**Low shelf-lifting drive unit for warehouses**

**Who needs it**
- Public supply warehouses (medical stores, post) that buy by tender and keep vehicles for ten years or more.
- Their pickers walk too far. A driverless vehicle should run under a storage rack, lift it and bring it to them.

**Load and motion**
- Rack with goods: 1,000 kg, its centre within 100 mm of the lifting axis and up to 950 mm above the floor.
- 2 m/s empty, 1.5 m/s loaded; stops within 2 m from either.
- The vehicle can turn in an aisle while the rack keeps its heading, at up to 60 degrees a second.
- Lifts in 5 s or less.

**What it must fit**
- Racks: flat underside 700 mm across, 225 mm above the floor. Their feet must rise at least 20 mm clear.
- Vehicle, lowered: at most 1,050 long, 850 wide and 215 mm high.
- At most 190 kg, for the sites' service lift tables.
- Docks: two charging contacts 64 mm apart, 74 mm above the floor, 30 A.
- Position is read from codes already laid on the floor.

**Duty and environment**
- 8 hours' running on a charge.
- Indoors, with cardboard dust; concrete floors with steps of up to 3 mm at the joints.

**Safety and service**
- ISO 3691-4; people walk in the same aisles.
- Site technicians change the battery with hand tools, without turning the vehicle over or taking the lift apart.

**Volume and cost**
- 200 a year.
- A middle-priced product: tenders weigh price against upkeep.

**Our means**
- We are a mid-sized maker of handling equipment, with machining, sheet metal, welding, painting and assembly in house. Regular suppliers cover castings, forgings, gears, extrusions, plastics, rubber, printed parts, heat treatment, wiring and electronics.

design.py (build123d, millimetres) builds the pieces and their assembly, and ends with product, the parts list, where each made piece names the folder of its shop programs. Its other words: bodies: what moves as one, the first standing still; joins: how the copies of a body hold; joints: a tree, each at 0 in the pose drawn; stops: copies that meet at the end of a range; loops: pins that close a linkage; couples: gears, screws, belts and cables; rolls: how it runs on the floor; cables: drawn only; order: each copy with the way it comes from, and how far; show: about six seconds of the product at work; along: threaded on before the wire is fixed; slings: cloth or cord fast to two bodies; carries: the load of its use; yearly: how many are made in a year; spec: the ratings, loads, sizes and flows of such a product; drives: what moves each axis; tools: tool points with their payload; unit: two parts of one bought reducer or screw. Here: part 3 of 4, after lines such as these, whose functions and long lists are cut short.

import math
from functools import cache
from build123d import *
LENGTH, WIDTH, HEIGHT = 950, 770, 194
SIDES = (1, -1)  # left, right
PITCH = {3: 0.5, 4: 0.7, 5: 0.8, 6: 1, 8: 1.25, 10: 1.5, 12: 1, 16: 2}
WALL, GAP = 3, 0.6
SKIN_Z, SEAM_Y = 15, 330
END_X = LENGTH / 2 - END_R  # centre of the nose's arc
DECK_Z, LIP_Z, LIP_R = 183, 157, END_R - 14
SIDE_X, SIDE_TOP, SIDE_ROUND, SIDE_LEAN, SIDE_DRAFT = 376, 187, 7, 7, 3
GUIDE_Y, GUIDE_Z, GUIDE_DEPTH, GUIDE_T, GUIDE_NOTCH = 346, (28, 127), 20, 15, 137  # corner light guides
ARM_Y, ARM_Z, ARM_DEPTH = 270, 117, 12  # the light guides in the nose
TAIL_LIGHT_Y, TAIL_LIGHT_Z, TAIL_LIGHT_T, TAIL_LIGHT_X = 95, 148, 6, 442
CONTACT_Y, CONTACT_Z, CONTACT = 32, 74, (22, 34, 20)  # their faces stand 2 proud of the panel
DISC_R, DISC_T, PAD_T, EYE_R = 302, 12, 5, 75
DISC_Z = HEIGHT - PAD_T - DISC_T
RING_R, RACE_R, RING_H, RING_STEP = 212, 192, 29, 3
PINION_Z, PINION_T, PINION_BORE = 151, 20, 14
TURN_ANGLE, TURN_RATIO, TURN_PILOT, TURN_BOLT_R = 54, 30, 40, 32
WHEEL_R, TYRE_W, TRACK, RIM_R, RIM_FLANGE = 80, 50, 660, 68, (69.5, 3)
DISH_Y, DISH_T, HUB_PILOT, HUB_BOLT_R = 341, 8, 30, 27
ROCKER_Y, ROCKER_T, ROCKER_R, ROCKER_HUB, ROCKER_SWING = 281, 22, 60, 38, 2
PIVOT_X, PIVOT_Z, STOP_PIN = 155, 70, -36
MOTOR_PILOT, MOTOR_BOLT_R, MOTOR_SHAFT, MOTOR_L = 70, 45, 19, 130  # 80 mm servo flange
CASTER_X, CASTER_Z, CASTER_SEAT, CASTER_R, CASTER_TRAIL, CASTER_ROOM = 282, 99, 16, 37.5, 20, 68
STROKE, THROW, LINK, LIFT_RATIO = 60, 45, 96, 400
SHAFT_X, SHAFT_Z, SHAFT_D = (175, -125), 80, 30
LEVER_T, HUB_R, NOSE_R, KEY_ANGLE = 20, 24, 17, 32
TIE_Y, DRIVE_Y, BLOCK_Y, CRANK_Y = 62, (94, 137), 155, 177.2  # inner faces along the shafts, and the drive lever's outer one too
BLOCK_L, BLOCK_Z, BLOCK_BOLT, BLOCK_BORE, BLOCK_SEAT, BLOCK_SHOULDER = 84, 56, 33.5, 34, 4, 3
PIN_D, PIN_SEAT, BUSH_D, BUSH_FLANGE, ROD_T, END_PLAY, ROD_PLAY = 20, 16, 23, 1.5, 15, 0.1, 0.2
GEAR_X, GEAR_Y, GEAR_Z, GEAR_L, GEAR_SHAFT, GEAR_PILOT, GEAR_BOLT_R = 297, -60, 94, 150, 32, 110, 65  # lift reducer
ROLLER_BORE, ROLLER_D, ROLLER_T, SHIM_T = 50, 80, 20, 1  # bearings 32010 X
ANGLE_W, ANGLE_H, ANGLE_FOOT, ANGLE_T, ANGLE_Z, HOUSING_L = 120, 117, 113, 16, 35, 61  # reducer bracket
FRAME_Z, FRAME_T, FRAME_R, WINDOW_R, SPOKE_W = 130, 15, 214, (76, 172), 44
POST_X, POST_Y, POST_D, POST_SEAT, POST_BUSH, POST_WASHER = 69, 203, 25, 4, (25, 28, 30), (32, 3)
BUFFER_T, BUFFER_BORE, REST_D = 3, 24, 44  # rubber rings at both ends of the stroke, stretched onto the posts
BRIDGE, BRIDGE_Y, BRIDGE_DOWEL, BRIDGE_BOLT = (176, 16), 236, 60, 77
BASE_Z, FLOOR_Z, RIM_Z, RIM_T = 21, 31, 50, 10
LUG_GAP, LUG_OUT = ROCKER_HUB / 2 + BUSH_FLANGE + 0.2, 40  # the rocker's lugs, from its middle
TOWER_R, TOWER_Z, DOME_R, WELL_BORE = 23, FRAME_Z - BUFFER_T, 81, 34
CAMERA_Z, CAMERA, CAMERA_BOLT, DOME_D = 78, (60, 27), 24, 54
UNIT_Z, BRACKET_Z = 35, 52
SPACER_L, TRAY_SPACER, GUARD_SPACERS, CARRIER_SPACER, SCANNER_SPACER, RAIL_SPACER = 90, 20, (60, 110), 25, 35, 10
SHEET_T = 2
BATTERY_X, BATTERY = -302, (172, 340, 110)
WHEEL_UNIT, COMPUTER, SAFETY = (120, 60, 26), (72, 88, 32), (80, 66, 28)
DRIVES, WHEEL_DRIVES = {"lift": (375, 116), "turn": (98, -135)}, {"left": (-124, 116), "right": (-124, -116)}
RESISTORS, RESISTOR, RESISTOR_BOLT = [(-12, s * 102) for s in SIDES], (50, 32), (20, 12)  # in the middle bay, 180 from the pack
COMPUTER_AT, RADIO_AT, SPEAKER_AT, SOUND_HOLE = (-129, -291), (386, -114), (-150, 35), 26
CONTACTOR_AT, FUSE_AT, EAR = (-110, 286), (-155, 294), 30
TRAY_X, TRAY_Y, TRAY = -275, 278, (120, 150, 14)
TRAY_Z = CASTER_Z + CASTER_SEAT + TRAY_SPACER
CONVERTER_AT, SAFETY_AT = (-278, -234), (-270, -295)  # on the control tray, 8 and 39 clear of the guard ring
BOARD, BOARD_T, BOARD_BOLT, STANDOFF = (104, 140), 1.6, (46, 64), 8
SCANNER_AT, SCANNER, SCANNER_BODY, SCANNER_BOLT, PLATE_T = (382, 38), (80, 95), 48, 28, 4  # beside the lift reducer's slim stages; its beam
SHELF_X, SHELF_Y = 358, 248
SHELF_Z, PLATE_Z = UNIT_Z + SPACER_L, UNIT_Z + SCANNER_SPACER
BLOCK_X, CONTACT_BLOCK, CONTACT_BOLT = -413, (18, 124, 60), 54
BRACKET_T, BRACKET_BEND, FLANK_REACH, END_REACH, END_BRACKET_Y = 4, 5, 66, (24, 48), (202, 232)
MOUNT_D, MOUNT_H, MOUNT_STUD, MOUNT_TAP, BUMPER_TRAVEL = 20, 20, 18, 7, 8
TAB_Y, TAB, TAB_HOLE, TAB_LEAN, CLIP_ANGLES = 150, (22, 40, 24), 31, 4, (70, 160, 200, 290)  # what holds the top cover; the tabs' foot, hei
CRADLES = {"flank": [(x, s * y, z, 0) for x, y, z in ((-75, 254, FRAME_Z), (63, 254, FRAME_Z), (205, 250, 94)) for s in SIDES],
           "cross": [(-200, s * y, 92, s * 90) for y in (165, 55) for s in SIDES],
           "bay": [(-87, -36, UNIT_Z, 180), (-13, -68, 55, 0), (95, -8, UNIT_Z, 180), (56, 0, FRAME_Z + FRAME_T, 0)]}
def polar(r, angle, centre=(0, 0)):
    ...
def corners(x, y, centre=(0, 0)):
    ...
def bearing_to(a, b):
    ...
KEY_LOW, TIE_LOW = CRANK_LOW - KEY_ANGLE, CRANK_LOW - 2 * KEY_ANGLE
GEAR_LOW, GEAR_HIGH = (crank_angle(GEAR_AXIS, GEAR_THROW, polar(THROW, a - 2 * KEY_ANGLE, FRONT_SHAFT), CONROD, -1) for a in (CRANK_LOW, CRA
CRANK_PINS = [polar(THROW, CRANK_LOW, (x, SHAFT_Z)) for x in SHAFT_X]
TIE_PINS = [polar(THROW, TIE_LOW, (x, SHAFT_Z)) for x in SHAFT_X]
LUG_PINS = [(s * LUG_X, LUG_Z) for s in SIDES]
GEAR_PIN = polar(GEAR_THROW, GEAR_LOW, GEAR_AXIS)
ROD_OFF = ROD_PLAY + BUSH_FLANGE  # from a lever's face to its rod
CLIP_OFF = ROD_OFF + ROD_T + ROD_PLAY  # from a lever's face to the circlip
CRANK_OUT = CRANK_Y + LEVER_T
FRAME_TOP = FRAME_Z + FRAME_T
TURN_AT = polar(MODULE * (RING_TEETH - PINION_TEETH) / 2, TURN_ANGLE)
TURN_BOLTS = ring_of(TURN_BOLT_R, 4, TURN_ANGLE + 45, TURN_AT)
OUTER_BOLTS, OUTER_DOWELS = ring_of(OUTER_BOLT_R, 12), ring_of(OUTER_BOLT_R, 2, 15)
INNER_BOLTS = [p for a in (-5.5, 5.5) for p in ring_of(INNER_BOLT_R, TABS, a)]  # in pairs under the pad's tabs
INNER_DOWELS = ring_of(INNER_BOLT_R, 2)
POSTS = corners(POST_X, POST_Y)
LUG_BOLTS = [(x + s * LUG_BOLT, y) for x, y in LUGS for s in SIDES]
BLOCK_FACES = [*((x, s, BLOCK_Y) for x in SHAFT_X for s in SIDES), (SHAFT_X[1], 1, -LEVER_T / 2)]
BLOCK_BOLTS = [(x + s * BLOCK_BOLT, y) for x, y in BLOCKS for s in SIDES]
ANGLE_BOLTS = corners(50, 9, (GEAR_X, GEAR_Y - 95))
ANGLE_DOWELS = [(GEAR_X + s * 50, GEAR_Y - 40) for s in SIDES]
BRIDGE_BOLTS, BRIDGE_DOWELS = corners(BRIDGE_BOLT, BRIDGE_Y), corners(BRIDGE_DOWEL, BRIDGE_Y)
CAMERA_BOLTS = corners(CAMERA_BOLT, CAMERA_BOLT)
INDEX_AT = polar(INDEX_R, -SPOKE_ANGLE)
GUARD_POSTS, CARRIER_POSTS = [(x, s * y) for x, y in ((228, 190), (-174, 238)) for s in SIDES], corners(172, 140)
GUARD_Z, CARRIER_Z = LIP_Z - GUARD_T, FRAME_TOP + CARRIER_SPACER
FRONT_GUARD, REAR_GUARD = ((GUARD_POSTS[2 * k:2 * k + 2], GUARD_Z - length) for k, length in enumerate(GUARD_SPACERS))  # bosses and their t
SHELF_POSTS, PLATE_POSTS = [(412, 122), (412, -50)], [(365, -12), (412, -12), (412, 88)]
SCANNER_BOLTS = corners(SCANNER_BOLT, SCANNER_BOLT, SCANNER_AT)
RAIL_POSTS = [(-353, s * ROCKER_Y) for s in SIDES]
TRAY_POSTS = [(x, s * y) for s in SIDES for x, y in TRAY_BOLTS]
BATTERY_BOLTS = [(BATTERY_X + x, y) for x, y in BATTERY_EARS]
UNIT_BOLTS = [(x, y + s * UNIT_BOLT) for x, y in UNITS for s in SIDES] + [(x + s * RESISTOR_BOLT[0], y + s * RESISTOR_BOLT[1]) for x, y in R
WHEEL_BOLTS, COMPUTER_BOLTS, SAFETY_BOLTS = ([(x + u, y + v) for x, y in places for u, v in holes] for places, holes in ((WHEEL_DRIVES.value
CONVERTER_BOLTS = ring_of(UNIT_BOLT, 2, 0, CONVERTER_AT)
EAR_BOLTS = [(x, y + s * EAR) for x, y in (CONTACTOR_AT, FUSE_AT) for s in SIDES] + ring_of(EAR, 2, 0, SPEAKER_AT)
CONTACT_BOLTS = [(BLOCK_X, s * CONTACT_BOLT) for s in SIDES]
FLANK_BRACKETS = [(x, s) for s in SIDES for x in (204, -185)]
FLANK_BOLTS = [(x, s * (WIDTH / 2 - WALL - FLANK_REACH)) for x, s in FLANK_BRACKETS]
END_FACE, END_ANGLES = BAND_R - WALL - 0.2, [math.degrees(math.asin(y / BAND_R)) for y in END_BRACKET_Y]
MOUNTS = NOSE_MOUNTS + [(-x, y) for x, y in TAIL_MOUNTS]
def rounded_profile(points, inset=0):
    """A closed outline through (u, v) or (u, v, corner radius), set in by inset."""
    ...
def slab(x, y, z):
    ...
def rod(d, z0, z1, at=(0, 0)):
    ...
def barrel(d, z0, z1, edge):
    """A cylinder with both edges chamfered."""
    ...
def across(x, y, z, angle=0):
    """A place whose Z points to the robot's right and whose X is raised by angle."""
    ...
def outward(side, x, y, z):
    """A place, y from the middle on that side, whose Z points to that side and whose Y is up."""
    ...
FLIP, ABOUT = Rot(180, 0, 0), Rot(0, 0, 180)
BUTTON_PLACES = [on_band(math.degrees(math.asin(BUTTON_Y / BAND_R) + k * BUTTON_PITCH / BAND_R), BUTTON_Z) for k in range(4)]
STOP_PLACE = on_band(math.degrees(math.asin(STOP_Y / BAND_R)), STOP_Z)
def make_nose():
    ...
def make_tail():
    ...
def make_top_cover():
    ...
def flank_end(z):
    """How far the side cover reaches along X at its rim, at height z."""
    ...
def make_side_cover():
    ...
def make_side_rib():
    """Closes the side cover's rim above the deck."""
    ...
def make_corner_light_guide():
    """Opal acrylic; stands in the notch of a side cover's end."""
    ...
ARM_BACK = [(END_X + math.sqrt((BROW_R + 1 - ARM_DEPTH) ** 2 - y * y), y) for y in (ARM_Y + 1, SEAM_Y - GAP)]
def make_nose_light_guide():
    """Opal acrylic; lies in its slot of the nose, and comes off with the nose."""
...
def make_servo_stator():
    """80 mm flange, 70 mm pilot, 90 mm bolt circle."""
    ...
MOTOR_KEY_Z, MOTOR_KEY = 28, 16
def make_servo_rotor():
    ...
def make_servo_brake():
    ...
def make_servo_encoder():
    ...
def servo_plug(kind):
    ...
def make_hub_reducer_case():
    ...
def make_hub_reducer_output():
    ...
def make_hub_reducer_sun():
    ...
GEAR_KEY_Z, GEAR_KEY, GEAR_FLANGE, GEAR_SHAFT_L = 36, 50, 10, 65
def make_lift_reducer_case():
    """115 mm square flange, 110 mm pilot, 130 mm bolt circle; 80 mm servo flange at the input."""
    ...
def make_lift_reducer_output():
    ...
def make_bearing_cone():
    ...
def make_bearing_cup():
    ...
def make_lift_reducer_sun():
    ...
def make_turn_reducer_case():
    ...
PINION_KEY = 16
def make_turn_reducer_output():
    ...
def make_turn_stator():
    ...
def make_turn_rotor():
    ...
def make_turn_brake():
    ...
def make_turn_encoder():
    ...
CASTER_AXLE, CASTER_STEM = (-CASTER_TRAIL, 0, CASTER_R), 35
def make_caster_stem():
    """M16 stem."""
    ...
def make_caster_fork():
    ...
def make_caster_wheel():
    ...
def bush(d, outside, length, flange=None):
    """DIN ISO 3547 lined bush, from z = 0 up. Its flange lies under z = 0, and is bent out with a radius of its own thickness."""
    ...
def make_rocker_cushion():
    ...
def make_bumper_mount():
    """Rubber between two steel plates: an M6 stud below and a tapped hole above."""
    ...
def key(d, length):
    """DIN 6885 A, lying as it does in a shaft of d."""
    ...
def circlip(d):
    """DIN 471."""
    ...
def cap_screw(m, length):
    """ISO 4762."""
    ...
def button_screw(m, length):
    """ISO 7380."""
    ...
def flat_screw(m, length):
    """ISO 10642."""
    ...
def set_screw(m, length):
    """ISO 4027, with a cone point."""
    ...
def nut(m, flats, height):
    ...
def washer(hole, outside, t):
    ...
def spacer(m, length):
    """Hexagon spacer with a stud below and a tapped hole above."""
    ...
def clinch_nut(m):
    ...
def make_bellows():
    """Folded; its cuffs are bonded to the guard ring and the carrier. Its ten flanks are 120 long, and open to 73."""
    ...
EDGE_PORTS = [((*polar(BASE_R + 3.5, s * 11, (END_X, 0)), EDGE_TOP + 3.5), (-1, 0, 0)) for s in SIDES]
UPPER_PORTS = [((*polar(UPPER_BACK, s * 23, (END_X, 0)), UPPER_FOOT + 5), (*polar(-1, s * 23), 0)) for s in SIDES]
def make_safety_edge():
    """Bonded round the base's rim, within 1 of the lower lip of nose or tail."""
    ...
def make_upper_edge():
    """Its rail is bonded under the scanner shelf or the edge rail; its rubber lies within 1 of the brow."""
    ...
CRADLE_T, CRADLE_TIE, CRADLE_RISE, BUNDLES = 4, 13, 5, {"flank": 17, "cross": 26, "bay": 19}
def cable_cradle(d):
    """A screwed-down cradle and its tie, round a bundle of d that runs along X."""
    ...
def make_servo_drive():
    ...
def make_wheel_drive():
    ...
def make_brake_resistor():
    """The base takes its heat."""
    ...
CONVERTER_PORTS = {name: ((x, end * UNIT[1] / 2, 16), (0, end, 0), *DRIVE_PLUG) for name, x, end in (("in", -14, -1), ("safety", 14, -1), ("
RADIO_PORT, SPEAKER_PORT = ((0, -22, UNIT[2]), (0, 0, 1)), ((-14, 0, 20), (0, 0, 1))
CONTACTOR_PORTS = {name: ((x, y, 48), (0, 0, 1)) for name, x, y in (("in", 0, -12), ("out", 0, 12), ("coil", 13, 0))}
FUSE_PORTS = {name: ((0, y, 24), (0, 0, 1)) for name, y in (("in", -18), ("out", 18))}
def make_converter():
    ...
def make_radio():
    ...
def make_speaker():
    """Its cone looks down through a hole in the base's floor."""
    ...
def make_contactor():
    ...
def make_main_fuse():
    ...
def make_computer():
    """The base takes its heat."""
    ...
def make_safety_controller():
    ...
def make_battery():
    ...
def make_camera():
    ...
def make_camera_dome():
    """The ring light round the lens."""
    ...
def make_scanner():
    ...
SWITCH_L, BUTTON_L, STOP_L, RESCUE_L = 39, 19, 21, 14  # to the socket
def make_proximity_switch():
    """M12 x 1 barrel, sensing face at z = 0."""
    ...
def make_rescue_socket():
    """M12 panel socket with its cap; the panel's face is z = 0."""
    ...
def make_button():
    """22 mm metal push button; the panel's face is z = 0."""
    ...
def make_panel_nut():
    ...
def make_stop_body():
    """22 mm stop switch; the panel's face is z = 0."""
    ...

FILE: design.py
def make_stop_head():
    return unit(Solid.revolve(Plane.XZ * rounded_profile([(0, 12), (10.5, 12), (10.5, 21, 2), (18, 24, 1.5), (18, 32, 3), (8, 34, 20), (0, 34)]), 360, Axis.Z))


def make_cable_lug():
    return unit(rod(12, 0, 1.5), slab((0, 14), (-4, 4), (0, 1.5)), plug((13, 0, 4), (1, 0, 0), 8, 10), less=[rod(6.4, 0, 1.5)])


LAMP, LAMP_PLUG, CORNER_SOCKETS, TAIL_SOCKETS = (6, 3), 4, (46, 40), (25, -25)  # a corner strip's plugs are at its top, over the caster's dome


def lamp_port(y):
    return (0, y, LAMP[1]), (0, 0, 1)


def lamp_strip(length, sockets):
    return unit(slab((-LAMP[0] / 2, LAMP[0] / 2), (-length / 2, length / 2), (0, LAMP[1])), *(plug(*lamp_port(y), 5.5, LAMP_PLUG) for y in sockets))


# Where the pieces stand

ROCKER_IN, ROCKER_OUT, SEAT_Z = ROCKER_Y - ROCKER_T / 2, ROCKER_Y + ROCKER_T / 2, CASTER_Z + CASTER_SEAT
CASTERS = corners(CASTER_X, ROCKER_Y)
MOTORS = [*(outward(s, 0, ROCKER_IN, WHEEL_R) for s in SIDES), across(GEAR_X, GEAR_Y + GEAR_L, GEAR_Z)]
SERVO_PLUGS = {kind: [*(motor * Pos(*place, -MOTOR_L) * FLIP * Rot(0, 0, turn) for motor, turn in zip(MOTORS, (-PLUG_RISE[kind], 180 + PLUG_RISE[kind]))),
                      MOTORS[2] * Plane((40, LIFT_PLUGS[kind][0], -LIFT_PLUGS[kind][1]), x_dir=(0, 0, 1), z_dir=(1, 0, 0)).location] for kind, (place, *_) in MOTOR_PLUGS.items()}
HUBS = [outward(s, 0, ROCKER_OUT, WHEEL_R) for s in SIDES]
WHEELS = [outward(s, 0, (TRACK - TYRE_W) / 2, WHEEL_R) for s in SIDES]
ROCKER_PINS = [mouth * FLIP for mouth in PIN_MOUTHS]
SHAFTS = [across(x, 0, SHAFT_Z, KEY_LOW) for x in SHAFT_X]
LIFT_CRANKS = [shaft * Pos(0, 0, z) for shaft in SHAFTS for z in (-CRANK_OUT, CRANK_Y)]
TIE_LEVERS = [shaft * Pos(0, 0, z) * FLIP for shaft in SHAFTS for z in (-TIE_Y, TIE_Y + LEVER_T)]
DRIVE_LEVER, GEAR, GEAR_CRANK = SHAFTS[0] * Pos(0, 0, DRIVE_Y[0]), across(GEAR_X, GEAR_Y, GEAR_Z), across(GEAR_X, GEAR_Y, GEAR_Z, GEAR_LOW)
CRANK_BEARINGS = [GEAR * Pos(0, 0, ROLLERS[0]), GEAR * Pos(0, 0, HOUSING_L) * FLIP]
# Pins, from a lever's thickness behind their rods: 1 to 4 in the lift cranks, 5 to 8 in the lugs, 9 to 12 in the tie levers, 13 and 14 for the connecting rod
PINS = [outward(s, x, CRANK_Y, z) for x, z in CRANK_PINS + LUG_PINS for s in SIDES] + [outward(-s, x, -TIE_Y - LEVER_T, z) for x, z in TIE_PINS for s in SIDES]
PINS += [outward(-1, x, DRIVE_Y[1] - LEVER_T, z) for x, z in (TIE_PINS[0], GEAR_PIN)]
LIFT = Pos(0, 0, FRAME_Z)
TURN, TURN_MOTOR = Pos(*TURN_AT, FRAME_Z) * Rot(0, 0, TURN_ANGLE), Pos(*TURN_AT, FRAME_Z) * Rot(0, 0, 205)
CAMERAS = [Pos(0, 0, CAMERA_Z + CAMERA[1]) * FLIP, Pos(0, 0, FRAME_TOP) * ABOUT]
CAMERA_TOP = FRAME_TOP + CAMERA[1]
SWITCH_PLACES = [*(outward(1, x, TIE_Y - CLIP_OFF - PIN_END - 2, z) for x, z in SWITCHES), Pos(*INDEX_AT, DISC_Z - 7)]
RESCUE = Pos(SHELF_X + SHEET_T, RESCUE_Y, RESCUE_Z) * Rot(0, 90, 0)
STOPS = [turn * STOP_PLACE for turn in (Location(), ABOUT)]
CONTACTS_PLACE = Plane((BLOCK_X + CONTACT_BLOCK[0] / 2, 0, CONTACT_Z), x_dir=(0, -1, 0), z_dir=(-1, 0, 0)).location
CABLE_LUGS = [CONTACTS_PLACE * Pos(-s * CONTACT_Y, 0, -CONTACT_WASHER) * FLIP * Rot(0, 0, 90 + s * 90) for s in SIDES]
GUIDES = [across(0, GUIDE_Y, 0), across(0, GUIDE_T - GUIDE_Y, 0)]
GUIDES += [ABOUT * place for place in GUIDES[::-1]]
NOSE_GUIDES = [Pos(0, 0, ARM_Z), Pos(0, 0, GUIDE_Z[1]) * FLIP]
LAMP_L, NOSE_LAMP_L, TAIL_LAMP_L, LAMP_Z = 98, 50, 160, sum(GUIDE_Z) / 2
LAMPS = [g * Plane((flank_end(LAMP_Z) - GUIDE_DEPTH, LAMP_Z, GUIDE_T / 2), x_dir=(0, 0, 1), z_dir=(*polar(1, 180 + SIDE_LEAN), 0)).location for g in GUIDES]

ARM_MIDDLE = (Vector(ARM_BACK[0]) + Vector(ARM_BACK[1])) / 2 + Vector(0, 0, (GUIDE_Z[1] - ARM_Z) / 2)
NOSE_LAMPS = [g * Plane(ARM_MIDDLE, x_dir=(0, 0, 1), z_dir=(*polar(1, bearing_to(*ARM_BACK) + 90), 0)).location for g in NOSE_GUIDES]
TAIL_LAMP = ABOUT * Pos(TAIL_LIGHT_X, 0, TAIL_LIGHT_Z + TAIL_LIGHT_T / 2) * Rot(0, -90, 0)
END_BRACKETS = [Pos(end * END_X, 0, BRACKET_Z + MOUNT_H) * Rot(0, 0, 90 - end * (90 - s * angle)) * Pos(END_FACE, 0, 0) for end, angle in zip(SIDES, END_ANGLES) for s in SIDES]
CRADLE_PLACES = {kind: [Pos(x, y, z) * Rot(0, 0, way) for x, y, z, way in places] for kind, places in CRADLES.items()}
TRAY_TOP = TRAY_Z + SHEET_T
BOARD_Z = TRAY_Z + STANDOFF
UNIT_PLACES = {name: Pos(*at, UNIT_Z) for name, at in (*DRIVES.items(), *WHEEL_DRIVES.items(), ("computer", COMPUTER_AT), ("radio", RADIO_AT), ("speaker", SPEAKER_AT), ("contactor", CONTACTOR_AT), ("fuse", FUSE_AT), ("battery", (BATTERY_X, 0)))}
UNIT_PLACES |= {"lift": UNIT_PLACES["lift"] * ABOUT, "converter": Pos(*CONVERTER_AT, TRAY_TOP) * Rot(0, 0, -90), "safety": Pos(*SAFETY_AT, TRAY_TOP), "scanner": Pos(*SCANNER_AT, PLATE_Z + PLATE_T)}


def at(points, z):
    return [Pos(*p, z) for p in points]


def under(points, z):
    return [Pos(*p, z) * FLIP for p in points]


def on(places, points, z, flipped=False):
    return [place * p for place in places for p in (under if flipped else at)(points, z)]


def rod_place(a, b, y):
    """A rod from pin a to pin b, with its middle at y."""
    return across(a[0], y + ROD_T / 2, a[1], bearing_to(a, b))


def each(piece, places):
    return [place * piece for place in places]


if __name__ == "__main__":
    rod_middle = ROD_OFF + ROD_T / 2
    assembly = Compound(children=[
        Location() * make_base(),  # Base-1
        Location() * make_top_cover(),  # Top cover-1
        Location() * make_nose(),  # Nose-1
        ABOUT * make_tail(),  # Tail-1
        *each(make_side_cover(), [Location(), ABOUT]),  # Side cover
        *each(make_side_rib(), [turn * across(0, SEAM_Y + WALL, 0) for turn in (Location(), ABOUT)]),  # Side rib
        *each(make_corner_light_guide(), GUIDES),  # Corner light guide
        *each(make_nose_light_guide(), NOSE_GUIDES),  # Nose light guide
        *each(lamp_strip(NOSE_LAMP_L, [0]), NOSE_LAMPS),  # Nose lamp strip
        ABOUT * Pos(0, 0, TAIL_LIGHT_Z) * make_tail_light(),  # Tail light-1
        *each(lamp_strip(LAMP_L, CORNER_SOCKETS), LAMPS),  # Corner lamp strip
        TAIL_LAMP * lamp_strip(TAIL_LAMP_L, TAIL_SOCKETS),  # Tail lamp strip-1
        *each(make_flank_bracket(), [Pos(x, s * (WIDTH / 2 - WALL), BRACKET_Z) * Rot(0, 0, s * 90) for x, s in FLANK_BRACKETS]),  # Flank bracket
        *each(make_end_bracket(), END_BRACKETS),  # End bracket
        *each(button_screw(5, 16), at(FLANK_BOLTS, BRACKET_Z + BRACKET_T)),  # Bracket screw
        *each(make_bumper_mount(), at(MOUNTS, BRACKET_Z)),  # Bumper mount
        *each(button_screw(6, 10), at(MOUNTS, BRACKET_Z + MOUNT_H + BRACKET_T)),  # Mount screw
        *each(make_cover_tab(), TAB_PLACES),  # Cover tab
        *each(clinch_nut(5), on(TAB_SCREWS, [(0, 0)], -SHEET_T, True)),  # Tab nut
        *each(button_screw(5, 10), on(TAB_SCREWS, [(0, 0)], SHEET_T)),  # Tab screw
        *each(make_cover_clip(), [Rot(0, 0, angle) for angle in CLIP_ANGLES]),  # Cover clip
        *each(make_safety_edge(), [Location(), ABOUT]),  # Safety edge
        *each(make_upper_edge(), [Location(), ABOUT]),  # Upper safety edge
        *each(spacer(5, RAIL_SPACER), at(RAIL_POSTS, SEAT_Z)),  # Rail spacer
        ABOUT * Pos(0, 0, SHELF_Z) * make_edge_rail(),  # Edge rail-1
        *each(spacer(5, SPACER_L), at(SHELF_POSTS, UNIT_Z)),  # Long spacer
        *each(spacer(5, GUARD_SPACERS[0]), at(*FRONT_GUARD)),  # Guard spacer
        *each(spacer(5, GUARD_SPACERS[1]), at(*REAR_GUARD)),  # Rear guard spacer
        Pos(0, 0, GUARD_Z) * make_guard_ring(),  # Guard ring-1
        *each(button_screw(5, 10), at(GUARD_POSTS, LIP_Z) + at(SHELF_POSTS, SHELF_Z + SHEET_T) + at(RAIL_POSTS, SHELF_Z + PLATE_T)),  # Cover screw
        *each(cable_cradle(BUNDLES["flank"]), CRADLE_PLACES["flank"]),  # Flank cradle
        *each(cable_cradle(BUNDLES["cross"]), CRADLE_PLACES["cross"]),  # Cross cradle
        *each(cable_cradle(BUNDLES["bay"]), CRADLE_PLACES["bay"]),  # Bay cradle
        *each(button_screw(5, 12), on(sum(CRADLE_PLACES.values(), []), [(0, 0)], CRADLE_T)),  # Cradle screw
        *each(make_bridge(), at([(0, s * BRIDGE_Y) for s in SIDES], FRAME_Z)),  # Bridge
        *each(unit(barrel(8.02, 0, 24, 0.8)), at(BRIDGE_DOWELS, FRAME_Z - DOWEL_DEPTH)),  # Bridge dowel
        *each(cap_screw(8, 30), at(BRIDGE_BOLTS, FRAME_Z + BRIDGE[1])),  # Bridge screw
        *each(make_button(), BUTTON_PLACES),  # Push button
        *each(make_stop_body(), STOPS),  # Stop switch
        *each(make_stop_head(), STOPS),  # Stop mushroom
        *each(make_panel_nut(), on(BUTTON_PLACES + STOPS, [(0, 0)], -WALL - 0.15, True)),  # Panel nut
        *each(make_rocker(), at([(PIVOT_X, s * ROCKER_Y) for s in SIDES], PIVOT_Z)),  # Rocker
        *each(bush(PIN_D, BUSH_D, ROD_T, (30, BUSH_FLANGE)), [outward(k, PIVOT_X, k * s * ROCKER_Y - ROCKER_HUB / 2, PIVOT_Z) for s in SIDES for k in SIDES]),  # Rocker bush
        *each(make_rocker_cushion(), [across(PIVOT_X + STOP_PIN, s * ROCKER_Y, PIVOT_Z) for s in SIDES]),  # Rocker cushion
        *each(make_rocker_pin(), ROCKER_PINS),  # Rocker pin
        *each(circlip(20), on(ROCKER_PINS, [(0, 0)], 2 * LUG_OUT + END_PLAY + 0.05)),  # Rocker circlip
        *each(make_servo_stator(), MOTORS),  # Servo stator
        *each(make_servo_rotor(), MOTORS),  # Servo rotor
        *each(make_servo_brake(), MOTORS),  # Servo brake
        *each(make_servo_encoder(), MOTORS),  # Servo encoder
        *each(servo_plug("power"), SERVO_PLUGS["power"]),  # Servo power plug
        *each(servo_plug("encoder"), SERVO_PLUGS["encoder"]),  # Servo encoder plug
        *each(key(MOTOR_SHAFT, MOTOR_KEY), on(MOTORS, [(0, 0)], MOTOR_KEY_Z)),  # Motor key
        *each(cap_screw(6, 20), on(MOTORS, MOTOR_BOLTS, -8, True)),  # Motor screw
        *each(make_hub_reducer_case(), HUBS),  # Hub reducer case
        *each(make_hub_reducer_sun(), HUBS),  # Hub reducer sun
        *each(make_hub_reducer_output(), HUBS),  # Hub reducer output
        *each(cap_screw(6, 20), on(HUBS, REDUCER_BOLTS, 8)),  # Hub reducer screw
        *each(make_wheel_rim(), WHEELS),  # Wheel rim
        *each(make_tyre(), WHEELS),  # Tyre
        *each(make_tyre_band(), WHEELS),  # Tyre band
        *each(cap_screw(8, 20), on(WHEELS, HUB_BOLTS, RIM_WEB + DISH_T)),  # Wheel screw
        *each(make_caster_stem(), at(CASTERS, 0)),  # Caster stem
        *each(make_caster_fork(), at(CASTERS, 0)),  # Caster fork
        *each(make_caster_wheel(), [place * across(*CASTER_AXLE) for place in at(CASTERS, 0)]),  # Caster wheel
        *each(washer(17, 30, 3), at(CASTERS, SEAT_Z)),  # Caster washer
        *each(nut(16, 24, 14.8), at(CASTERS, SEAT_Z + 3)),  # Caster nut
        SHAFTS[0] * make_front_shaft(),  # Front shaft-1
        SHAFTS[1] * make_rear_shaft(),  # Rear shaft-1
        *each(make_lever(), LIFT_CRANKS + TIE_LEVERS),  # Lever
        DRIVE_LEVER * make_drive_lever(),  # Drive lever-1
        GEAR_CRANK * make_reducer_crank(),  # Reducer crank-1
        *each(make_bearing_cone(), CRANK_BEARINGS),  # Crank bearing cone
        *each(make_bearing_cup(), CRANK_BEARINGS),  # Crank bearing cup
        GEAR * Pos(0, 0, CRANK_CLIP) * washer(ROLLER_BORE + 0.1, 62, SHIM_T),  # Crank shim-1
        GEAR * Pos(0, 0, CRANK_CLIP) * FLIP * circlip(ROLLER_BORE),  # Crank circlip-1
        *each(key(SHAFT_D, LEVER_KEY), [shaft * Pos(0, 0, -s * (y + LEVER_T / 2)) for y in (CRANK_Y, TIE_Y) for shaft in SHAFTS for s in SIDES]),  # Lever key
        SHAFTS[0] * Pos(0, 0, DRIVE_KEY_AT[0]) * key(SHAFT_D, DRIVE_KEY),  # Drive key-1
        GEAR_CRANK * ABOUT * Pos(0, 0, GEAR_KEY_Z) * key(GEAR_SHAFT, GEAR_KEY),  # Reducer key-1
        *each(set_screw(SET_SCREW, 10), [place * set_screw_place(kind) * Pos(0, 0, 8) for kind, places in (("lever", LIFT_CRANKS + TIE_LEVERS), ("drive", [DRIVE_LEVER])) for place in places]),  # Set screw
        *each(make_bearing_block(), [outward(s, x, y, SHAFT_Z) for x, s, y in BLOCK_FACES]),  # Bearing block
        *each(bush(SHAFT_D, BLOCK_BORE, LEVER_T, (42, 2)), [outward(-s, x, -y - LEVER_T, SHAFT_Z) for x, s, y in BLOCK_FACES]),  # Shaft bush
        *each(cap_screw(8, 45), at(BLOCK_BOLTS, SHAFT_Z + BLOCK_SHOULDER)),  # Block screw
        *each(circlip(30), [outward(s, x, CRANK_OUT + END_PLAY + 0.05, SHAFT_Z) for x in SHAFT_X for s in SIDES]),  # Shaft circlip
        *each(make_link_pin(), PINS[:12]),  # Link pin
        PINS[12] * Pos(0, 0, LEVER_T - DRIVE_L) * make_drive_pin(),  # Drive pin-1
        *each(bush(PIN_D, BUSH_D, ROD_T, (30, BUSH_FLANGE)), on(PINS, [(0, 0)], LEVER_T + ROD_OFF)),  # Link bush
        *each(circlip(20), on(PINS, [(0, 0)], LEVER_T + CLIP_OFF + 0.05)),  # Link circlip
        *each(make_lift_link(), [rod_place(a, b, s * (CRANK_OUT + rod_middle)) for a, b in zip(CRANK_PINS, LUG_PINS) for s in SIDES]),  # Lift link
        *each(make_tie_rod(), [rod_place(*TIE_PINS, s * (TIE_Y - rod_middle)) for s in SIDES]),  # Tie rod
        rod_place(TIE_PINS[0], GEAR_PIN, -DRIVE_Y[1] - rod_middle) * make_connecting_rod(),  # Connecting rod-1
        Pos(GEAR_X, GEAR_Y, ANGLE_Z) * make_reducer_bracket(),  # Reducer bracket-1
        *each(unit(barrel(10.02, 0, 24, 0.8)), at(ANGLE_DOWELS, BASE_Z)),  # Bracket dowel
        *each(cap_screw(10, 30), at(ANGLE_BOLTS, ANGLE_Z + ANGLE_T)),  # Reducer screw
        *each(cap_screw(8, 25), on([GEAR], GEAR_BOLTS, -GEAR_FLANGE, True)),  # Flange screw
        GEAR * make_lift_reducer_case(),  # Lift reducer case-1
        GEAR * make_lift_reducer_sun(),  # Lift reducer sun-1
        GEAR_CRANK * ABOUT * make_lift_reducer_output(),  # Lift reducer output-1
        *each(bush(*POST_BUSH), at(POSTS, BUSH_Z)),  # Guide bush
        LIFT * make_lift_frame(),  # Lift frame-1
        *each(make_frame_lug(), [outward(s, x, CRANK_Y, z) for x, z in LUG_PINS for s in SIDES]),  # Frame lug
        *each(cap_screw(8, 25), under(LUG_BOLTS, FRAME_Z)),  # Lug screw
        *each(make_guide_post(), at(POSTS, FRAME_Z + POST_SEAT - POST_L)),  # Guide post
        *each(flat_screw(10, 25), at(POSTS, FRAME_TOP)),  # Post screw
        *each(washer(BUFFER_BORE, REST_D, BUFFER_T), at(POSTS, TOWER_Z)),  # Rest buffer
        *each(washer(BUFFER_BORE, POST_WASHER[0] - 1, BUFFER_T), under(POSTS, POST_STOP_Z - STROKE)),  # Stop buffer
        *each(make_stop_washer(), under(POSTS, POST_STOP_Z - STROKE - BUFFER_T)),  # Stop washer
        *each(button_screw(8, 16), under(POSTS, POST_STOP_Z - STROKE - BUFFER_T - POST_WASHER[1])),  # Stop washer screw
        Pos(0, 0, FRAME_TOP) * make_slewing_outer_ring(),  # Slewing outer ring-1
        Pos(0, 0, FRAME_TOP) * make_slewing_gear_ring(),  # Slewing gear ring-1
        *each(cap_screw(8, 35), at(OUTER_BOLTS, FRAME_TOP + RING_H - COUNTERBORE[1])),  # Ring screw
        *each(unit(barrel(8.02, 0, 20, 0.8)), at(OUTER_DOWELS, FRAME_TOP - 10) + at(INNER_DOWELS, DISC_Z - 10)),  # Ring dowel
        TURN * make_turn_reducer_case(),  # Turn reducer case-1
        TURN * make_turn_reducer_output(),  # Turn reducer output-1
        TURN_MOTOR * make_turn_stator(),  # Turn stator-1
        TURN_MOTOR * make_turn_rotor(),  # Turn rotor-1
        TURN_MOTOR * make_turn_brake(),  # Turn brake-1
        TURN_MOTOR * make_turn_encoder(),  # Turn encoder-1
        *each(flat_screw(5, 25), at(TURN_BOLTS, FRAME_TOP)),  # Turn screw
        TURN * Pos(0, 0, PINION_Z - FRAME_Z) * make_pinion(),  # Pinion-1
        TURN * Pos(0, 0, PINION_Z - FRAME_Z + PINION_T / 2) * key(PINION_BORE, PINION_KEY),  # Pinion key-1
        TURN * Pos(0, 0, PINION_Z - FRAME_Z + PINION_T + 0.05) * circlip(14),  # Pinion circlip-1
        Pos(0, 0, DISC_Z) * make_disc(),  # Disc-1
        Pos(0, 0, LIP_Z) * make_bellows(),  # Bellows-1
        *each(spacer(4, CARRIER_SPACER), at(CARRIER_POSTS, FRAME_TOP)),  # Carrier spacer
        Pos(0, 0, CARRIER_Z) * make_bellows_carrier(),  # Bellows carrier-1
        *each(button_screw(4, 10), at(CARRIER_POSTS, CARRIER_Z + SHEET_T)),  # Carrier screw
        Pos(0, 0, DISC_Z + DISC_T) * make_pad(),  # Pad-1
        *each(flat_screw(8, 25), at(INNER_BOLTS, DISC_Z + DISC_T)),  # Disc screw
        Pos(*INDEX_AT, DISC_Z) * FLIP * cap_screw(5, 6),  # Index screw-1
        *each(make_camera(), CAMERAS),  # Camera
        *each(make_camera_dome(), on(CAMERAS, [(0, 0)], CAMERA[1])),  # Camera dome
        Pos(0, 0, CAMERA_TOP) * make_hub_cover(),  # Hub cover-1
        *each(button_screw(4, 40), at(CAMERA_BOLTS, CAMERA_Z + CAMERA[1]) + at(CAMERA_BOLTS, CAMERA_TOP + SHEET_T)),  # Camera screw
        *each(make_proximity_switch(), SWITCH_PLACES),  # Proximity switch
        *each(nut(12, 18, 6), [*(outward(k, x, k * (SWITCH_Y + SHEET_T / 2) + SHEET_T / 2, z) for x, z in SWITCHES for k in SIDES), Pos(*INDEX_AT, FRAME_TOP), RESCUE * Pos(0, 0, -SHEET_T) * FLIP]),  # Switch nut
        Location() * make_switch_bracket(),  # Switch bracket-1
        *each(make_servo_drive(), [UNIT_PLACES[name] for name in DRIVES]),  # Servo drive
        *each(make_wheel_drive(), [UNIT_PLACES[name] for name in WHEEL_DRIVES]),  # Wheel drive
        *each(make_brake_resistor(), at(RESISTORS, UNIT_Z)),  # Brake resistor
        RESCUE * make_rescue_socket(),  # Rescue socket-1
        UNIT_PLACES["converter"] * make_converter(),  # Converter-1
        UNIT_PLACES["radio"] * make_radio(),  # Radio-1
        UNIT_PLACES["speaker"] * make_speaker(),  # Speaker-1
        UNIT_PLACES["contactor"] * make_contactor(),  # Contactor-1
        UNIT_PLACES["fuse"] * make_main_fuse(),  # Main fuse-1
        *each(cap_screw(4, 12), at(UNIT_BOLTS + EAR_BOLTS + SWITCH_BOLTS, UNIT_Z + SHEET_T)),  # Unit screw
        *each(button_screw(4, 40), at(WHEEL_BOLTS, UNIT_Z + WHEEL_UNIT[2]) + at(COMPUTER_BOLTS, UNIT_Z + COMPUTER[2]) + at(SAFETY_BOLTS, TRAY_TOP + SAFETY[2])),  # Case screw
        UNIT_PLACES["battery"] * make_battery(),  # Battery-1
        *each(cap_screw(8, 16), at(BATTERY_BOLTS, UNIT_Z + 4)),  # Battery screw
        *each(spacer(4, TRAY_SPACER), at(TRAY_POSTS, SEAT_Z)),  # Tray spacer
        Pos(TRAY_X, TRAY_Y, TRAY_Z) * make_power_tray(),  # Power tray-1
        Pos(TRAY_X, -TRAY_Y, TRAY_Z) * make_control_tray(),  # Control tray-1
        *each(button_screw(4, 10), at(TRAY_POSTS, TRAY_TOP) + at(CONVERTER_BOLTS, TRAY_TOP + 2)),  # Tray screw
        *each(unit(rod(4.2, 0, STANDOFF), less=[rod(3, 0, STANDOFF)]), at(BOARD_BOLTS, TRAY_Z)),  # Standoff
        *each(clinch_nut(4), under(CONTROL_BOLTS, TRAY_Z)),  # Clinch nut
        Pos(*BOARD_AT, BOARD_Z) * make_power_board(),  # Power board-1
        *each(button_screw(3, 8), at(BOARD_BOLTS, BOARD_Z + BOARD_T)),  # Board screw
        UNIT_PLACES["computer"] * make_computer(),  # Computer-1
        UNIT_PLACES["safety"] * make_safety_controller(),  # Safety controller-1
        Pos(0, 0, SHELF_Z) * make_scanner_shelf(),  # Scanner shelf-1
        UNIT_PLACES["scanner"] * make_scanner(),  # Scanner-1
        Pos(0, 0, PLATE_Z) * make_scanner_plate(),  # Scanner plate-1
        *each(spacer(5, SCANNER_SPACER), at(PLATE_POSTS, UNIT_Z)),  # Scanner spacer
        *each(button_screw(5, 10), under(SCANNER_BOLTS, PLATE_Z) + at(PLATE_POSTS, PLATE_Z + PLATE_T)),  # Scanner screw
        CONTACTS_PLACE * make_contact_block(),  # Contact block-1
        *each(make_contact(), on([CONTACTS_PLACE], [(-s * CONTACT_Y, 0) for s in SIDES], CONTACT_REACH)),  # Charging contact
        *each(washer(6.4, 18, CONTACT_WASHER), on(CABLE_LUGS, [(0, 0)], -CONTACT_WASHER)),  # Contact washer
        *each(make_cable_lug(), CABLE_LUGS),  # Cable lug
        *each(cap_screw(6, 16), on(CABLE_LUGS, [(0, 0)], 1.5)),  # Contact screw
        *each(cap_screw(5, 70), at(CONTACT_BOLTS, UNIT_Z + CONTACT_BLOCK[2])),  # Contact block screw
    ])


# Cables


def end_of(place, port, body="frame", plug_length=PLUG_L):
    """Where a cable leaves a unit's plug: body, point and way out."""
    point, way, plug_length = Vector(port[0]), Vector(port[1]), port[3] if len(port) > 2 else plug_length
    start = (place * Pos(point + way * plug_length)).position
    return body, start, (place * Pos(point + way * (plug_length + 1))).position - start


def board_socket(place, height, way=0, reach=1.5):
    return end_of(Pos(*BOARD_AT, BOARD_Z + BOARD_T), ((*place, height), (*polar(1, way), 0)), plug_length=reach)

SOCKETS = {f"{name} {port}": end_of(UNIT_PLACES[name], ports[port]) for name, ports in (
    *((name, UNIT_PORTS) for name in DRIVES), *((name, WHEEL_PORTS | WHEEL_KNEES) for name in WHEEL_DRIVES),
    ("battery", BATTERY_PORTS), ("computer", COMPUTER_PORTS), ("safety", SAFETY_PORTS), ("converter", CONVERTER_PORTS), ("contactor", CONTACTOR_PORTS), ("fuse", FUSE_PORTS)) for port in ports}
SOCKETS |= {name: end_of(UNIT_PLACES[name], port) for name, port in (("radio", RADIO_PORT), ("speaker", SPEAKER_PORT), ("scanner", SCANNER_PORT))}
SOCKETS |= {f"{name} servo {kind}": end_of(place, ((0, 0, height), (1, 0, 0)), body, reach)
            for kind, (_, _, height, reach) in MOTOR_PLUGS.items() for name, place, body in zip(("left", "right", "lift"), SERVO_PLUGS[kind], ("left rocker", "right rocker", "frame"))}
SOCKETS |= {f"{name} brake resistor": end_of(place, RESISTOR_PORT) for name, place in zip(WHEEL_DRIVES, at(RESISTORS, UNIT_Z))}
SOCKETS |= {f"turn servo {port}": end_of(TURN_MOTOR, TURN_PORTS[port], "lift frame") for port in TURN_PORTS}
SOCKETS |= {f"board {name}": board_socket((BOARD[0] / 2, OUTLET_Y[name]), 4.5) for name in DRIVES}
SOCKETS |= {f"board {name}": board_socket((BOARD[0] / 2, OUTLET_Y[name]), 7, reach=-10.5) for name in WHEEL_DRIVES}  # their cores end in the crimp contacts, inside the header's shroud
SOCKETS |= {f"board {name}": board_socket(place, INLET_H + 4.5, way) for name, (place, way) in INLETS.items()}
SOCKETS |= {name: end_of(place, CAMERA_PORT, body) for name, place, body in zip(("floor camera", "upper camera"), CAMERAS, ("frame", "lift frame"))}
SOCKETS |= {f"{name} switch": end_of(place, rear_port(SWITCH_L), body) for name, place, body in zip(("low", "high", "index"), SWITCH_PLACES, ("frame", "frame", "lift frame"))}
SOCKETS |= {f"{name} stop": end_of(place, rear_port(STOP_L)) for name, place in zip(("front", "rear"), STOPS)}
SOCKETS |= {f"{end} {name}": end_of(place, ports[k]) for end, place, left, right in (("front", Location(), 0, 1), ("rear", ABOUT, 1, 0))
            for name, ports, k in (("upper edge in", UPPER_PORTS, right), ("upper edge out", UPPER_PORTS, left), ("lower edge", EDGE_PORTS, left))}
SOCKETS["rescue socket"] = end_of(RESCUE, rear_port(RESCUE_L))
SOCKETS |= {f"button {k} {way}": end_of(place, rear_port(BUTTON_L, x)) for k, place in enumerate(BUTTON_PLACES, 1) for way, x in (("in", -3), ("out", 3))}
SOCKETS |= {f"lamp {k} {way}": end_of(place, lamp_port(y), plug_length=LAMP_PLUG) for k, place in enumerate([*LAMPS, TAIL_LAMP], 1) for way, y in zip("ba", TAIL_SOCKETS if k == 5 else CORNER_SOCKETS)}
SOCKETS |= {f"{name} nose lamp": end_of(place, lamp_port(0), plug_length=LAMP_PLUG) for name, place in zip(("left", "right"), NOSE_LAMPS)}
SOCKETS |= {f"contact {name}": end_of(place, ((13, 0, 4), (1, 0, 0)), plug_length=10) for name, place in zip(("plus", "minus"), CABLE_LUGS)}

# Kinds of cable: diameter and sheath
KINDS = {"pack": (9, "#c8281e"), "return": (9, "#161616"),  # 16 mm2
         "charge": (7, "#c8281e"), "charge return": (7, "#161616"),  # 10 mm2
         "wheel supply": (11, "#d8601a"), "lift supply": (8, "#d8601a"), "turn supply": (7, "#d8601a"),  # 2 x 6, 2 x 2.5 and 2 x 1.5 mm2
         "wheel motor": (11, "#e07818"), "lift motor": (9, "#e07818"), "turn motor": (7, "#e07818"),  # 4 x 2.5, 4 x 1.5 and 4 x 0.5 mm2, each with the brake's pair
         "resistor": (5, "#e6e2d8"), "encoder": (5, "#2f8a46"), "bus": (5, "#6a3d9a"), "data": (5, "#1f8a8c"), "low": (5, "#27418c"), "signal": (4, "#8a8a8a"), "stop": (4, "#e2b814"), "thin": (3, "#303030")}
BEND = 3.2  # radius of a bend, in diameters


def cable(kind, through):
    d, colour = KINDS[kind]
    return {"d": d, "finish": f"{colour} rubber", "through": [[body, [round(v, 2) for v in point], [round(v, 3) for v in way]] for body, point, way in through]}


def lead(kind, start, end, straights, *turns, riding=0):
    """A cable that leaves both plugs straight and is bent round the turns (x, y, z and, for a wider bend, its radius). The last bends, as many as are riding, counting the one at the far plug's straight, move with that plug."""
    (d, _), (body_a, a, way_a), (body_b, b, way_b) = KINDS[kind], SOCKETS[start], SOCKETS[end]
    line = [a, a + way_a * straights[0], *(Vector(p[:3]) for p in turns), b + way_b * straights[1], b]
    radii = [p[3] if len(p) > 3 else BEND * d for p in ((), *turns, ())]
    through = [(body_a, a, way_a)]
    for k, (before, corner, after, radius) in enumerate(zip(line, line[1:], line[2:], radii), 1):
        into, out = (corner - before).normalized(), (after - corner).normalized()
        tangent = radius * math.tan(math.radians(into.get_angle(out)) / 2)
        body = body_b if k >= len(line) - 1 - riding else body_a
        through += [(body, corner - into * tangent, into), (body, corner + out * tangent, out)]
    return cable(kind, [*through, (body_b, b, -way_b)])


def arch(kind, start, end):
    """A cable that nothing holds between its plugs: it bends evenly over its whole length."""
    body, point, way = SOCKETS[end]
    return cable(kind, [SOCKETS[start], (body, point, -way)])


# Rails
#   51.2 V, 50 A and 120 A for 10 s: battery, 100 A main fuse, contactor (it precharges the board's and the drives' capacitors), power board (lugs on two M6 screw terminals of 160 A).
#   Drive supplies: each wheel has a bolted 40 A MIDI fuse and a 50 A Mini-Fit Sr. outlet; lift and turntable have blade fuses of 20 and 15 A in 30 A holders, and XT60 outlets.
#   A wheel drive draws 40 A at most, which gives its peak torque up to 1.6 m/s.
#   The lift runs only at a standstill, so the most that is drawn is 80 A for the wheels and 10 A for the turntable.
#   Braking: above 60 V each wheel drive's chopper feeds its resistor, with 0.7 kJ in a loaded stop. They take the lift's 0.6 kJ too, if the pack is full or cold.
#   A resistor's thermal switch is in its cable: at 150 C its drive shuts the chopper off, and the safety controller stops the robot and drops the contactor.
#   The charging contacts reach the pack's own charge port, 30 A, which is dead until a charger answers. A charge ends at 57.6 V and the pack cuts it at 58.4 V, both under the choppers' 60 V.
#   On the dock the contactor is open, so the charger never feeds the drives.
#   24 V, 8 A: converter, from the pack's fused auxiliary outlet, for the computer and the safety controller, which pass it on in their cables.
#   On and off: button 1 is wired to the pack's switch input, and wakes it or shuts all its outlets. The isolator on the pack's lid locks it off for service.
# Drives: the wheel drives give 20 A, 60 A peak. The lift's gives 12 A, 24 A peak, which is the 450 and 900 N m of its reducer; the turntable's is of the same kind, set to 6 and 15 A.
#   A motor cable carries the three phases and the 24 V brake output, an encoder cable 5 V and data. The index switch is the turn drive's home input.
#   The buses carry CAN, safe speed, the drives' 24 V and both STO channels from the safety controller: one through the left and lift drives, one through the right and turn drives.
# Stops: both stop buttons, both bumpers (two safety edges each, in series) and the scanner are two-channel inputs of the safety controller. On a trip the motors brake on a ramp that it watches (SS1):
#   1.3 m/s2 with the lift down, and 0.8 m/s2 with it up, which is 1.9 s and 1.4 m from the loaded top speed of 1.5 m/s. The scanner's protective field is 2.2 m long at either top speed.
#   Only at rest, or if the ramp fails, does it drop STO and the contactor's coil, and the holding brakes close.
#   Each bumper's loop runs through its upper edge and its lower one, and ends in the 8.2 kohm resistor in the lower edge's end plug: a pressed edge shorts it, a broken lead opens it, and both trip.
#   It holds reverse travel, which is only for docking, to 0.05 m/s. The tail stops that within 6 of its 8: 1 of gap, 2 to trip an edge, 1.5 in 30 ms of response and 1.6 on the ramp.
# Recovery: buttons 2, 3 and 4 reach the safety controller, as reset, brake release and lower. If the pack is dead, 24 V at the rescue socket in the scanner slot feeds the controller
#   and the drives' brake outputs, so that the robot can be pushed.
# Computer: both cameras and the radio by Ethernet with power, the low and high switches as inputs, two chains of lamps and the speaker as outputs, the pack by RS485.
CABLES = [
    # Pack, fuse, contactor and charging
    lead("pack", "battery plus", "fuse in", (6, 13), (-220, 231, 162)),
    lead("pack", "fuse out", "contactor in", (54, 30)),
    lead("pack", "contactor out", "board plus", (21, 33)),
    lead("return", "battery minus", "board minus", (15, 39)),
    lead("charge", "battery charge plus", "contact plus", (23, 23)),
    lead("charge return", "battery charge minus", "contact minus", (23, 23)),
    # Drive supplies and braking resistors
    lead("wheel supply", "board right", "right supply", (47, 34), (-120.5, 245, 132.5), (-203.5, 214, 95), (-202, 179, 104), (-209, -59.5, 118)),
    lead("wheel supply", "board left", "left supply", (50, 17), (-140, 258, 145), (-206, 186, 148)),
    lead("lift supply", "board lift", "lift supply", (46, 21), (-161, 257, 104), (-77, 257, 142), (55, 254, 145), (121, 253, 131), (221, 250, 110), (361, 212, 121)),
    lead("turn supply", "board turn", "turn supply", (58, 31), (-187, 212, 103), (-194, 159, 110), (-191, -5, 103), (-120, -34, 47), (6, -74, 71), (54, -124, 96)),
    lead("resistor", "left resistor", "left brake resistor", (18, 40)),
    lead("resistor", "right resistor", "right brake resistor", (18, 38)),
    # Motors, encoders and the index switch
    lead("turn motor", "turn motor", "turn servo power", (41, 23), (43, -3, 49), (150, -3, 48.5, 51), (150, 5, 160.5, 51), (50, 5, 161), (34, 76, 153), riding=4),
    lead("encoder", "turn encoder", "turn servo encoder", (25, 19), (49, -5, 55), (143.5, -5, 55, 44.5), (143.5, 3, 154, 44.5), (55, 3, 154), (41, 79, 151), (35, 106, 70), riding=5),
    lead("signal", "turn home", "index switch", (20, 22), (57, -11, 45), (153.5, -11, 45, 54.5), (153.5, -3, 164, 54.5), (54, -3, 164), (57, -22, 159), (116, -74, 120), riding=5),
    *(arch("wheel motor", f"{side} motor", f"{side} servo power") for side in WHEEL_DRIVES),
    *(arch("encoder", f"{side} encoder", f"{side} servo encoder") for side in WHEEL_DRIVES),
    lead("lift motor", "lift motor", "lift servo power", (28, 10)),
    lead("encoder", "lift encoder", "lift servo encoder", (18, 3)),
    # 24 V
    lead("low", "battery aux", "converter in", (3, 15)),
    lead("low", "converter safety", "safety supply", (17, 23)),
    lead("low", "converter computer", "computer supply", (9, 10)),
    # Buses and stops
    lead("bus", "safety right bus", "right bus in", (17, 16), (-192, -173, 111)),
    lead("bus", "safety left bus", "left bus in", (20, 20), (-204, -235, 115), (-202, 114, 99)),
    lead("stop", "safety front stop", "front stop", (25, 11), (-215, -255, 124), (-199, -110, 94), (-196, 102, 124), (-200, 219, 117), (-84, 250, 138), (115, 247, 146), (182, 259, 121), (218, 256, 106), (351, 220, 112)),
    lead("stop", "safety contactor", "contactor coil", (41, 33), (-208.5, -211, 103), (-207.5, 70.5, 102), (-213, 136.5, 100.5), (-204.5, 256.5, 120.5)),
    lead("bus", "left bus out", "lift bus", (39, 16), (-185, 167, 114), (-240, 216, 117), (14, 268, 162), (170, 238, 127), (218, 246, 104), (419, 203, 100)),
    lead("bus", "right bus out", "turn bus", (26, 21), (3, -62, 73)),
    lead("data", "safety scanner", "scanner", (26, 100), (-211, -362, 150), (-84, -256, 144), (50, -250, 146), (216, -248, 110)),
    lead("stop", "safety front edge", "front upper edge in", (6, 7), (-119, -252, 145), (34, -255, 156), (133, -241, 132), (191, -246, 110), (245, -244, 99)),
    lead("signal", "safety rescue", "rescue socket", (15, 4.5), (-238, -361, 156.5), (-82, -248.5, 142.5), (48, -250, 158.5), (73, -254, 150), (218.5, -251, 113)),
    lead("stop", "safety rear stop", "rear stop", (9, 16), (-390, -174, 104)),
    lead("stop", "safety rear edge", "rear upper edge in", (11, 12), (-355, -247, 127)),
    lead("stop", "front upper edge out", "front lower edge", (9, 8), (374, 129, 113)),
    lead("stop", "rear upper edge out", "rear lower edge", (15, 10)),
    # Buttons
    lead("thin", "safety buttons", "button 4 in", (16, 5), (-237, -343, 160), (-98, -251, 139), (70, -253, 139), (229, -252, 100), (289, -238, 110)),
    lead("thin", "battery switch", "button 1 out", (19, 4), (-200, -241, 151), (-136, -258, 150), (-60, -258, 149), (33, -261, 157), (169, -260, 117), (226, -255, 103), (307, -246, 112)),
    lead("thin", "button 4 out", "button 3 in", (11, 19)),
    lead("thin", "button 3 out", "button 2 out", (4, 8), (359, -239, 71)),
    # Lamps
    lead("thin", "computer lamps", "lamp 4 b", (46, 2)),
    lead("thin", "lamp 4 a", "lamp 2 b", (3, 7), (-303, -332, 124), (-66, -261, 143), (65, -261, 144), (165, -245, 102), (231, -249, 103), (289, -263, 137)),
    lead("thin", "lamp 2 a", "right nose lamp", (20, 14)),
    lead("thin", "computer tail lamps", "lamp 5 b", (17, 9), (-389, -174, 138)),
    lead("thin", "lamp 5 a", "lamp 3 b", (8, 22), (-365, 164, 149)),
    lead("thin", "lamp 3 a", "lamp 1 b", (2, 4), (-235, 339, 127), (-65, 259, 148), (42, 262, 151), (228, 254, 100), (248, 261, 121), (273, 300, 129)),
    lead("thin", "lamp 1 a", "left nose lamp", (20, 14)),
    # Cameras, radio, switches, speaker and data
    lead("data", "computer upper camera", "upper camera", (20, 5), (-195, -226, 103), (-194, -57, 102), (-132, -23, 40), (2, -65, 68), (73, -10, 50.5), (148, -10, 50.5, 49), (148, -2, 158.5, 49), (67.5, -2, 158.5), riding=3),
    lead("data", "computer floor camera", "floor camera", (17, 8), (-198, -195, 113), (-196, -50, 107), (-134, -36, 62), (-97, -31, 51)),
    lead("signal", "computer low", "low switch", (28, 5), (-194, -241, 109), (-191, -66, 106)),
    lead("signal", "computer high", "high switch", (7, 12), (-181, -246, 147), (-200, -179, 120), (-210, -67, 110), (-216, -43, 95)),
    lead("thin", "computer speaker", "speaker", (12, 19), (-199, -207, 98), (-200, -115, 105), (-204, -40, 101)),
    lead("data", "computer radio", "radio", (43, 15), (74, -256, 143), (220, -255, 109)),
    lead("data", "computer safety", "safety computer", (36, 22)),
    lead("signal", "computer battery", "battery data", (8, 4), (-206, -239, 169)),
]


# The product


def c(name, *numbers):
    """Copies by number; a pair is a run from the one to the other."""
    return [f"{name}-{k}" for n in numbers or (1,) for k in (range(n[0], n[1] + 1) if isinstance(n, tuple) else (n,))]


def run(name, count, k):
    """The k-th run of so many copies, from 1."""
    return c(name, (count * (k - 1) + 1, count * k))


def put(copies, way=None, travel=200, **words):
    return {"put": copies, **({"from": list(way), "travel": travel} if way else {}), **words}


def group(name, *steps):
    return {"group": name, "steps": list(steps)}


def way_of(place, z=1):
    return tuple(round(z * v, 4) for v in place.z_axis.direction)


UP, DOWN, AHEAD, BEHIND = (0, 0, 1), (0, 0, -1), (1, 0, 0), (-1, 0, 0)
LEFT, RIGHT = (0, 1, 0), (0, -1, 0)
to_side = lambda s: (0, s, 0)
NAMED_SIDES = ((1, 1, "left"), (2, -1, "right"))
CORNER_NAMES = ("front left", "front right", "rear left", "rear right")


def made(name, material, finish, **words):
    return {name: {"folder": name.lower().replace(" ", "_"), "material": material, "finish": finish, **words}}


def bought(name, sold_as, finish=None, grams=None, material=None, **words):
    return {name: {"bought": sold_as, **{k: v for k, v in (("finish", finish), ("grams", grams), ("material", material)) if v}, **words}}


def thread(d, points, z0, z1, male=False, pitch=None):
    return [{"male": male, "d": d, "pitch": pitch or PITCH[d], "from": [*p, z0], "to": [*p, z1]} for p in points]


S355, C45, CRMO, AL5052, AL6061 = "structural steel S355", "steel C45", "alloy steel 42CrMo4", "aluminium 5052-H32", "aluminium 6061-T6"
SILVER, GREY, CARBON, BLACK, FROSTED = "#c3c6c5 paint", "#858782 paint", "#2b2d30 paint", "#1b1b1d paint", "#b4b7c2 plastic"
SERVO = "servo motor 48 V 750 W 2.39 N m 3000 rpm with 24 V brake of 2.4 N m and encoder"
ROLLER_BEARING = "tapered roller bearing 32010 X, 50 x 80 x 20, greased, with its sealing ring"
HUB_REDUCER = "planetary hub reducer 12:1 with wheel bearings and lip seal, 7 kN radial"
LIFT_REDUCER = "planetary reducer 400:1, size 115 with input stages of size 85, 330 N m continuous, 450 N m in cycles, 900 N m peak"
TURN_GEARMOTOR = "flat servo motor 48 V 200 W with brake, encoder and planetary reducer 30:1"
SLEWING_RING = "four-point ball slewing ring bearing 424 x 32, sealed, 170 inward teeth of module 2"
TYRE = "press-on polyurethane tyre 160 x 50 x 136, 93 Shore A, on a steel band"
CASTER = "twin-wheel swivel caster 75 x 30 mm, polyurethane on steel, M16 stem, 450 kg"
CODE_CAMERA, STOP_BUTTON = "code reading camera 24 V 3 W with ring light", "emergency stop switch 22 mm, two NC contacts, 24 V, with plug"
O = [(0, 0)]

# The base is heat-treated to T6 at the foundry, and 42CrMo4 is bought quenched and tempered: neither stands as a step of its own
# The buttons' and stops' own travel, and the gears and bearings inside the bought units, are not drawn
PIECES = {}
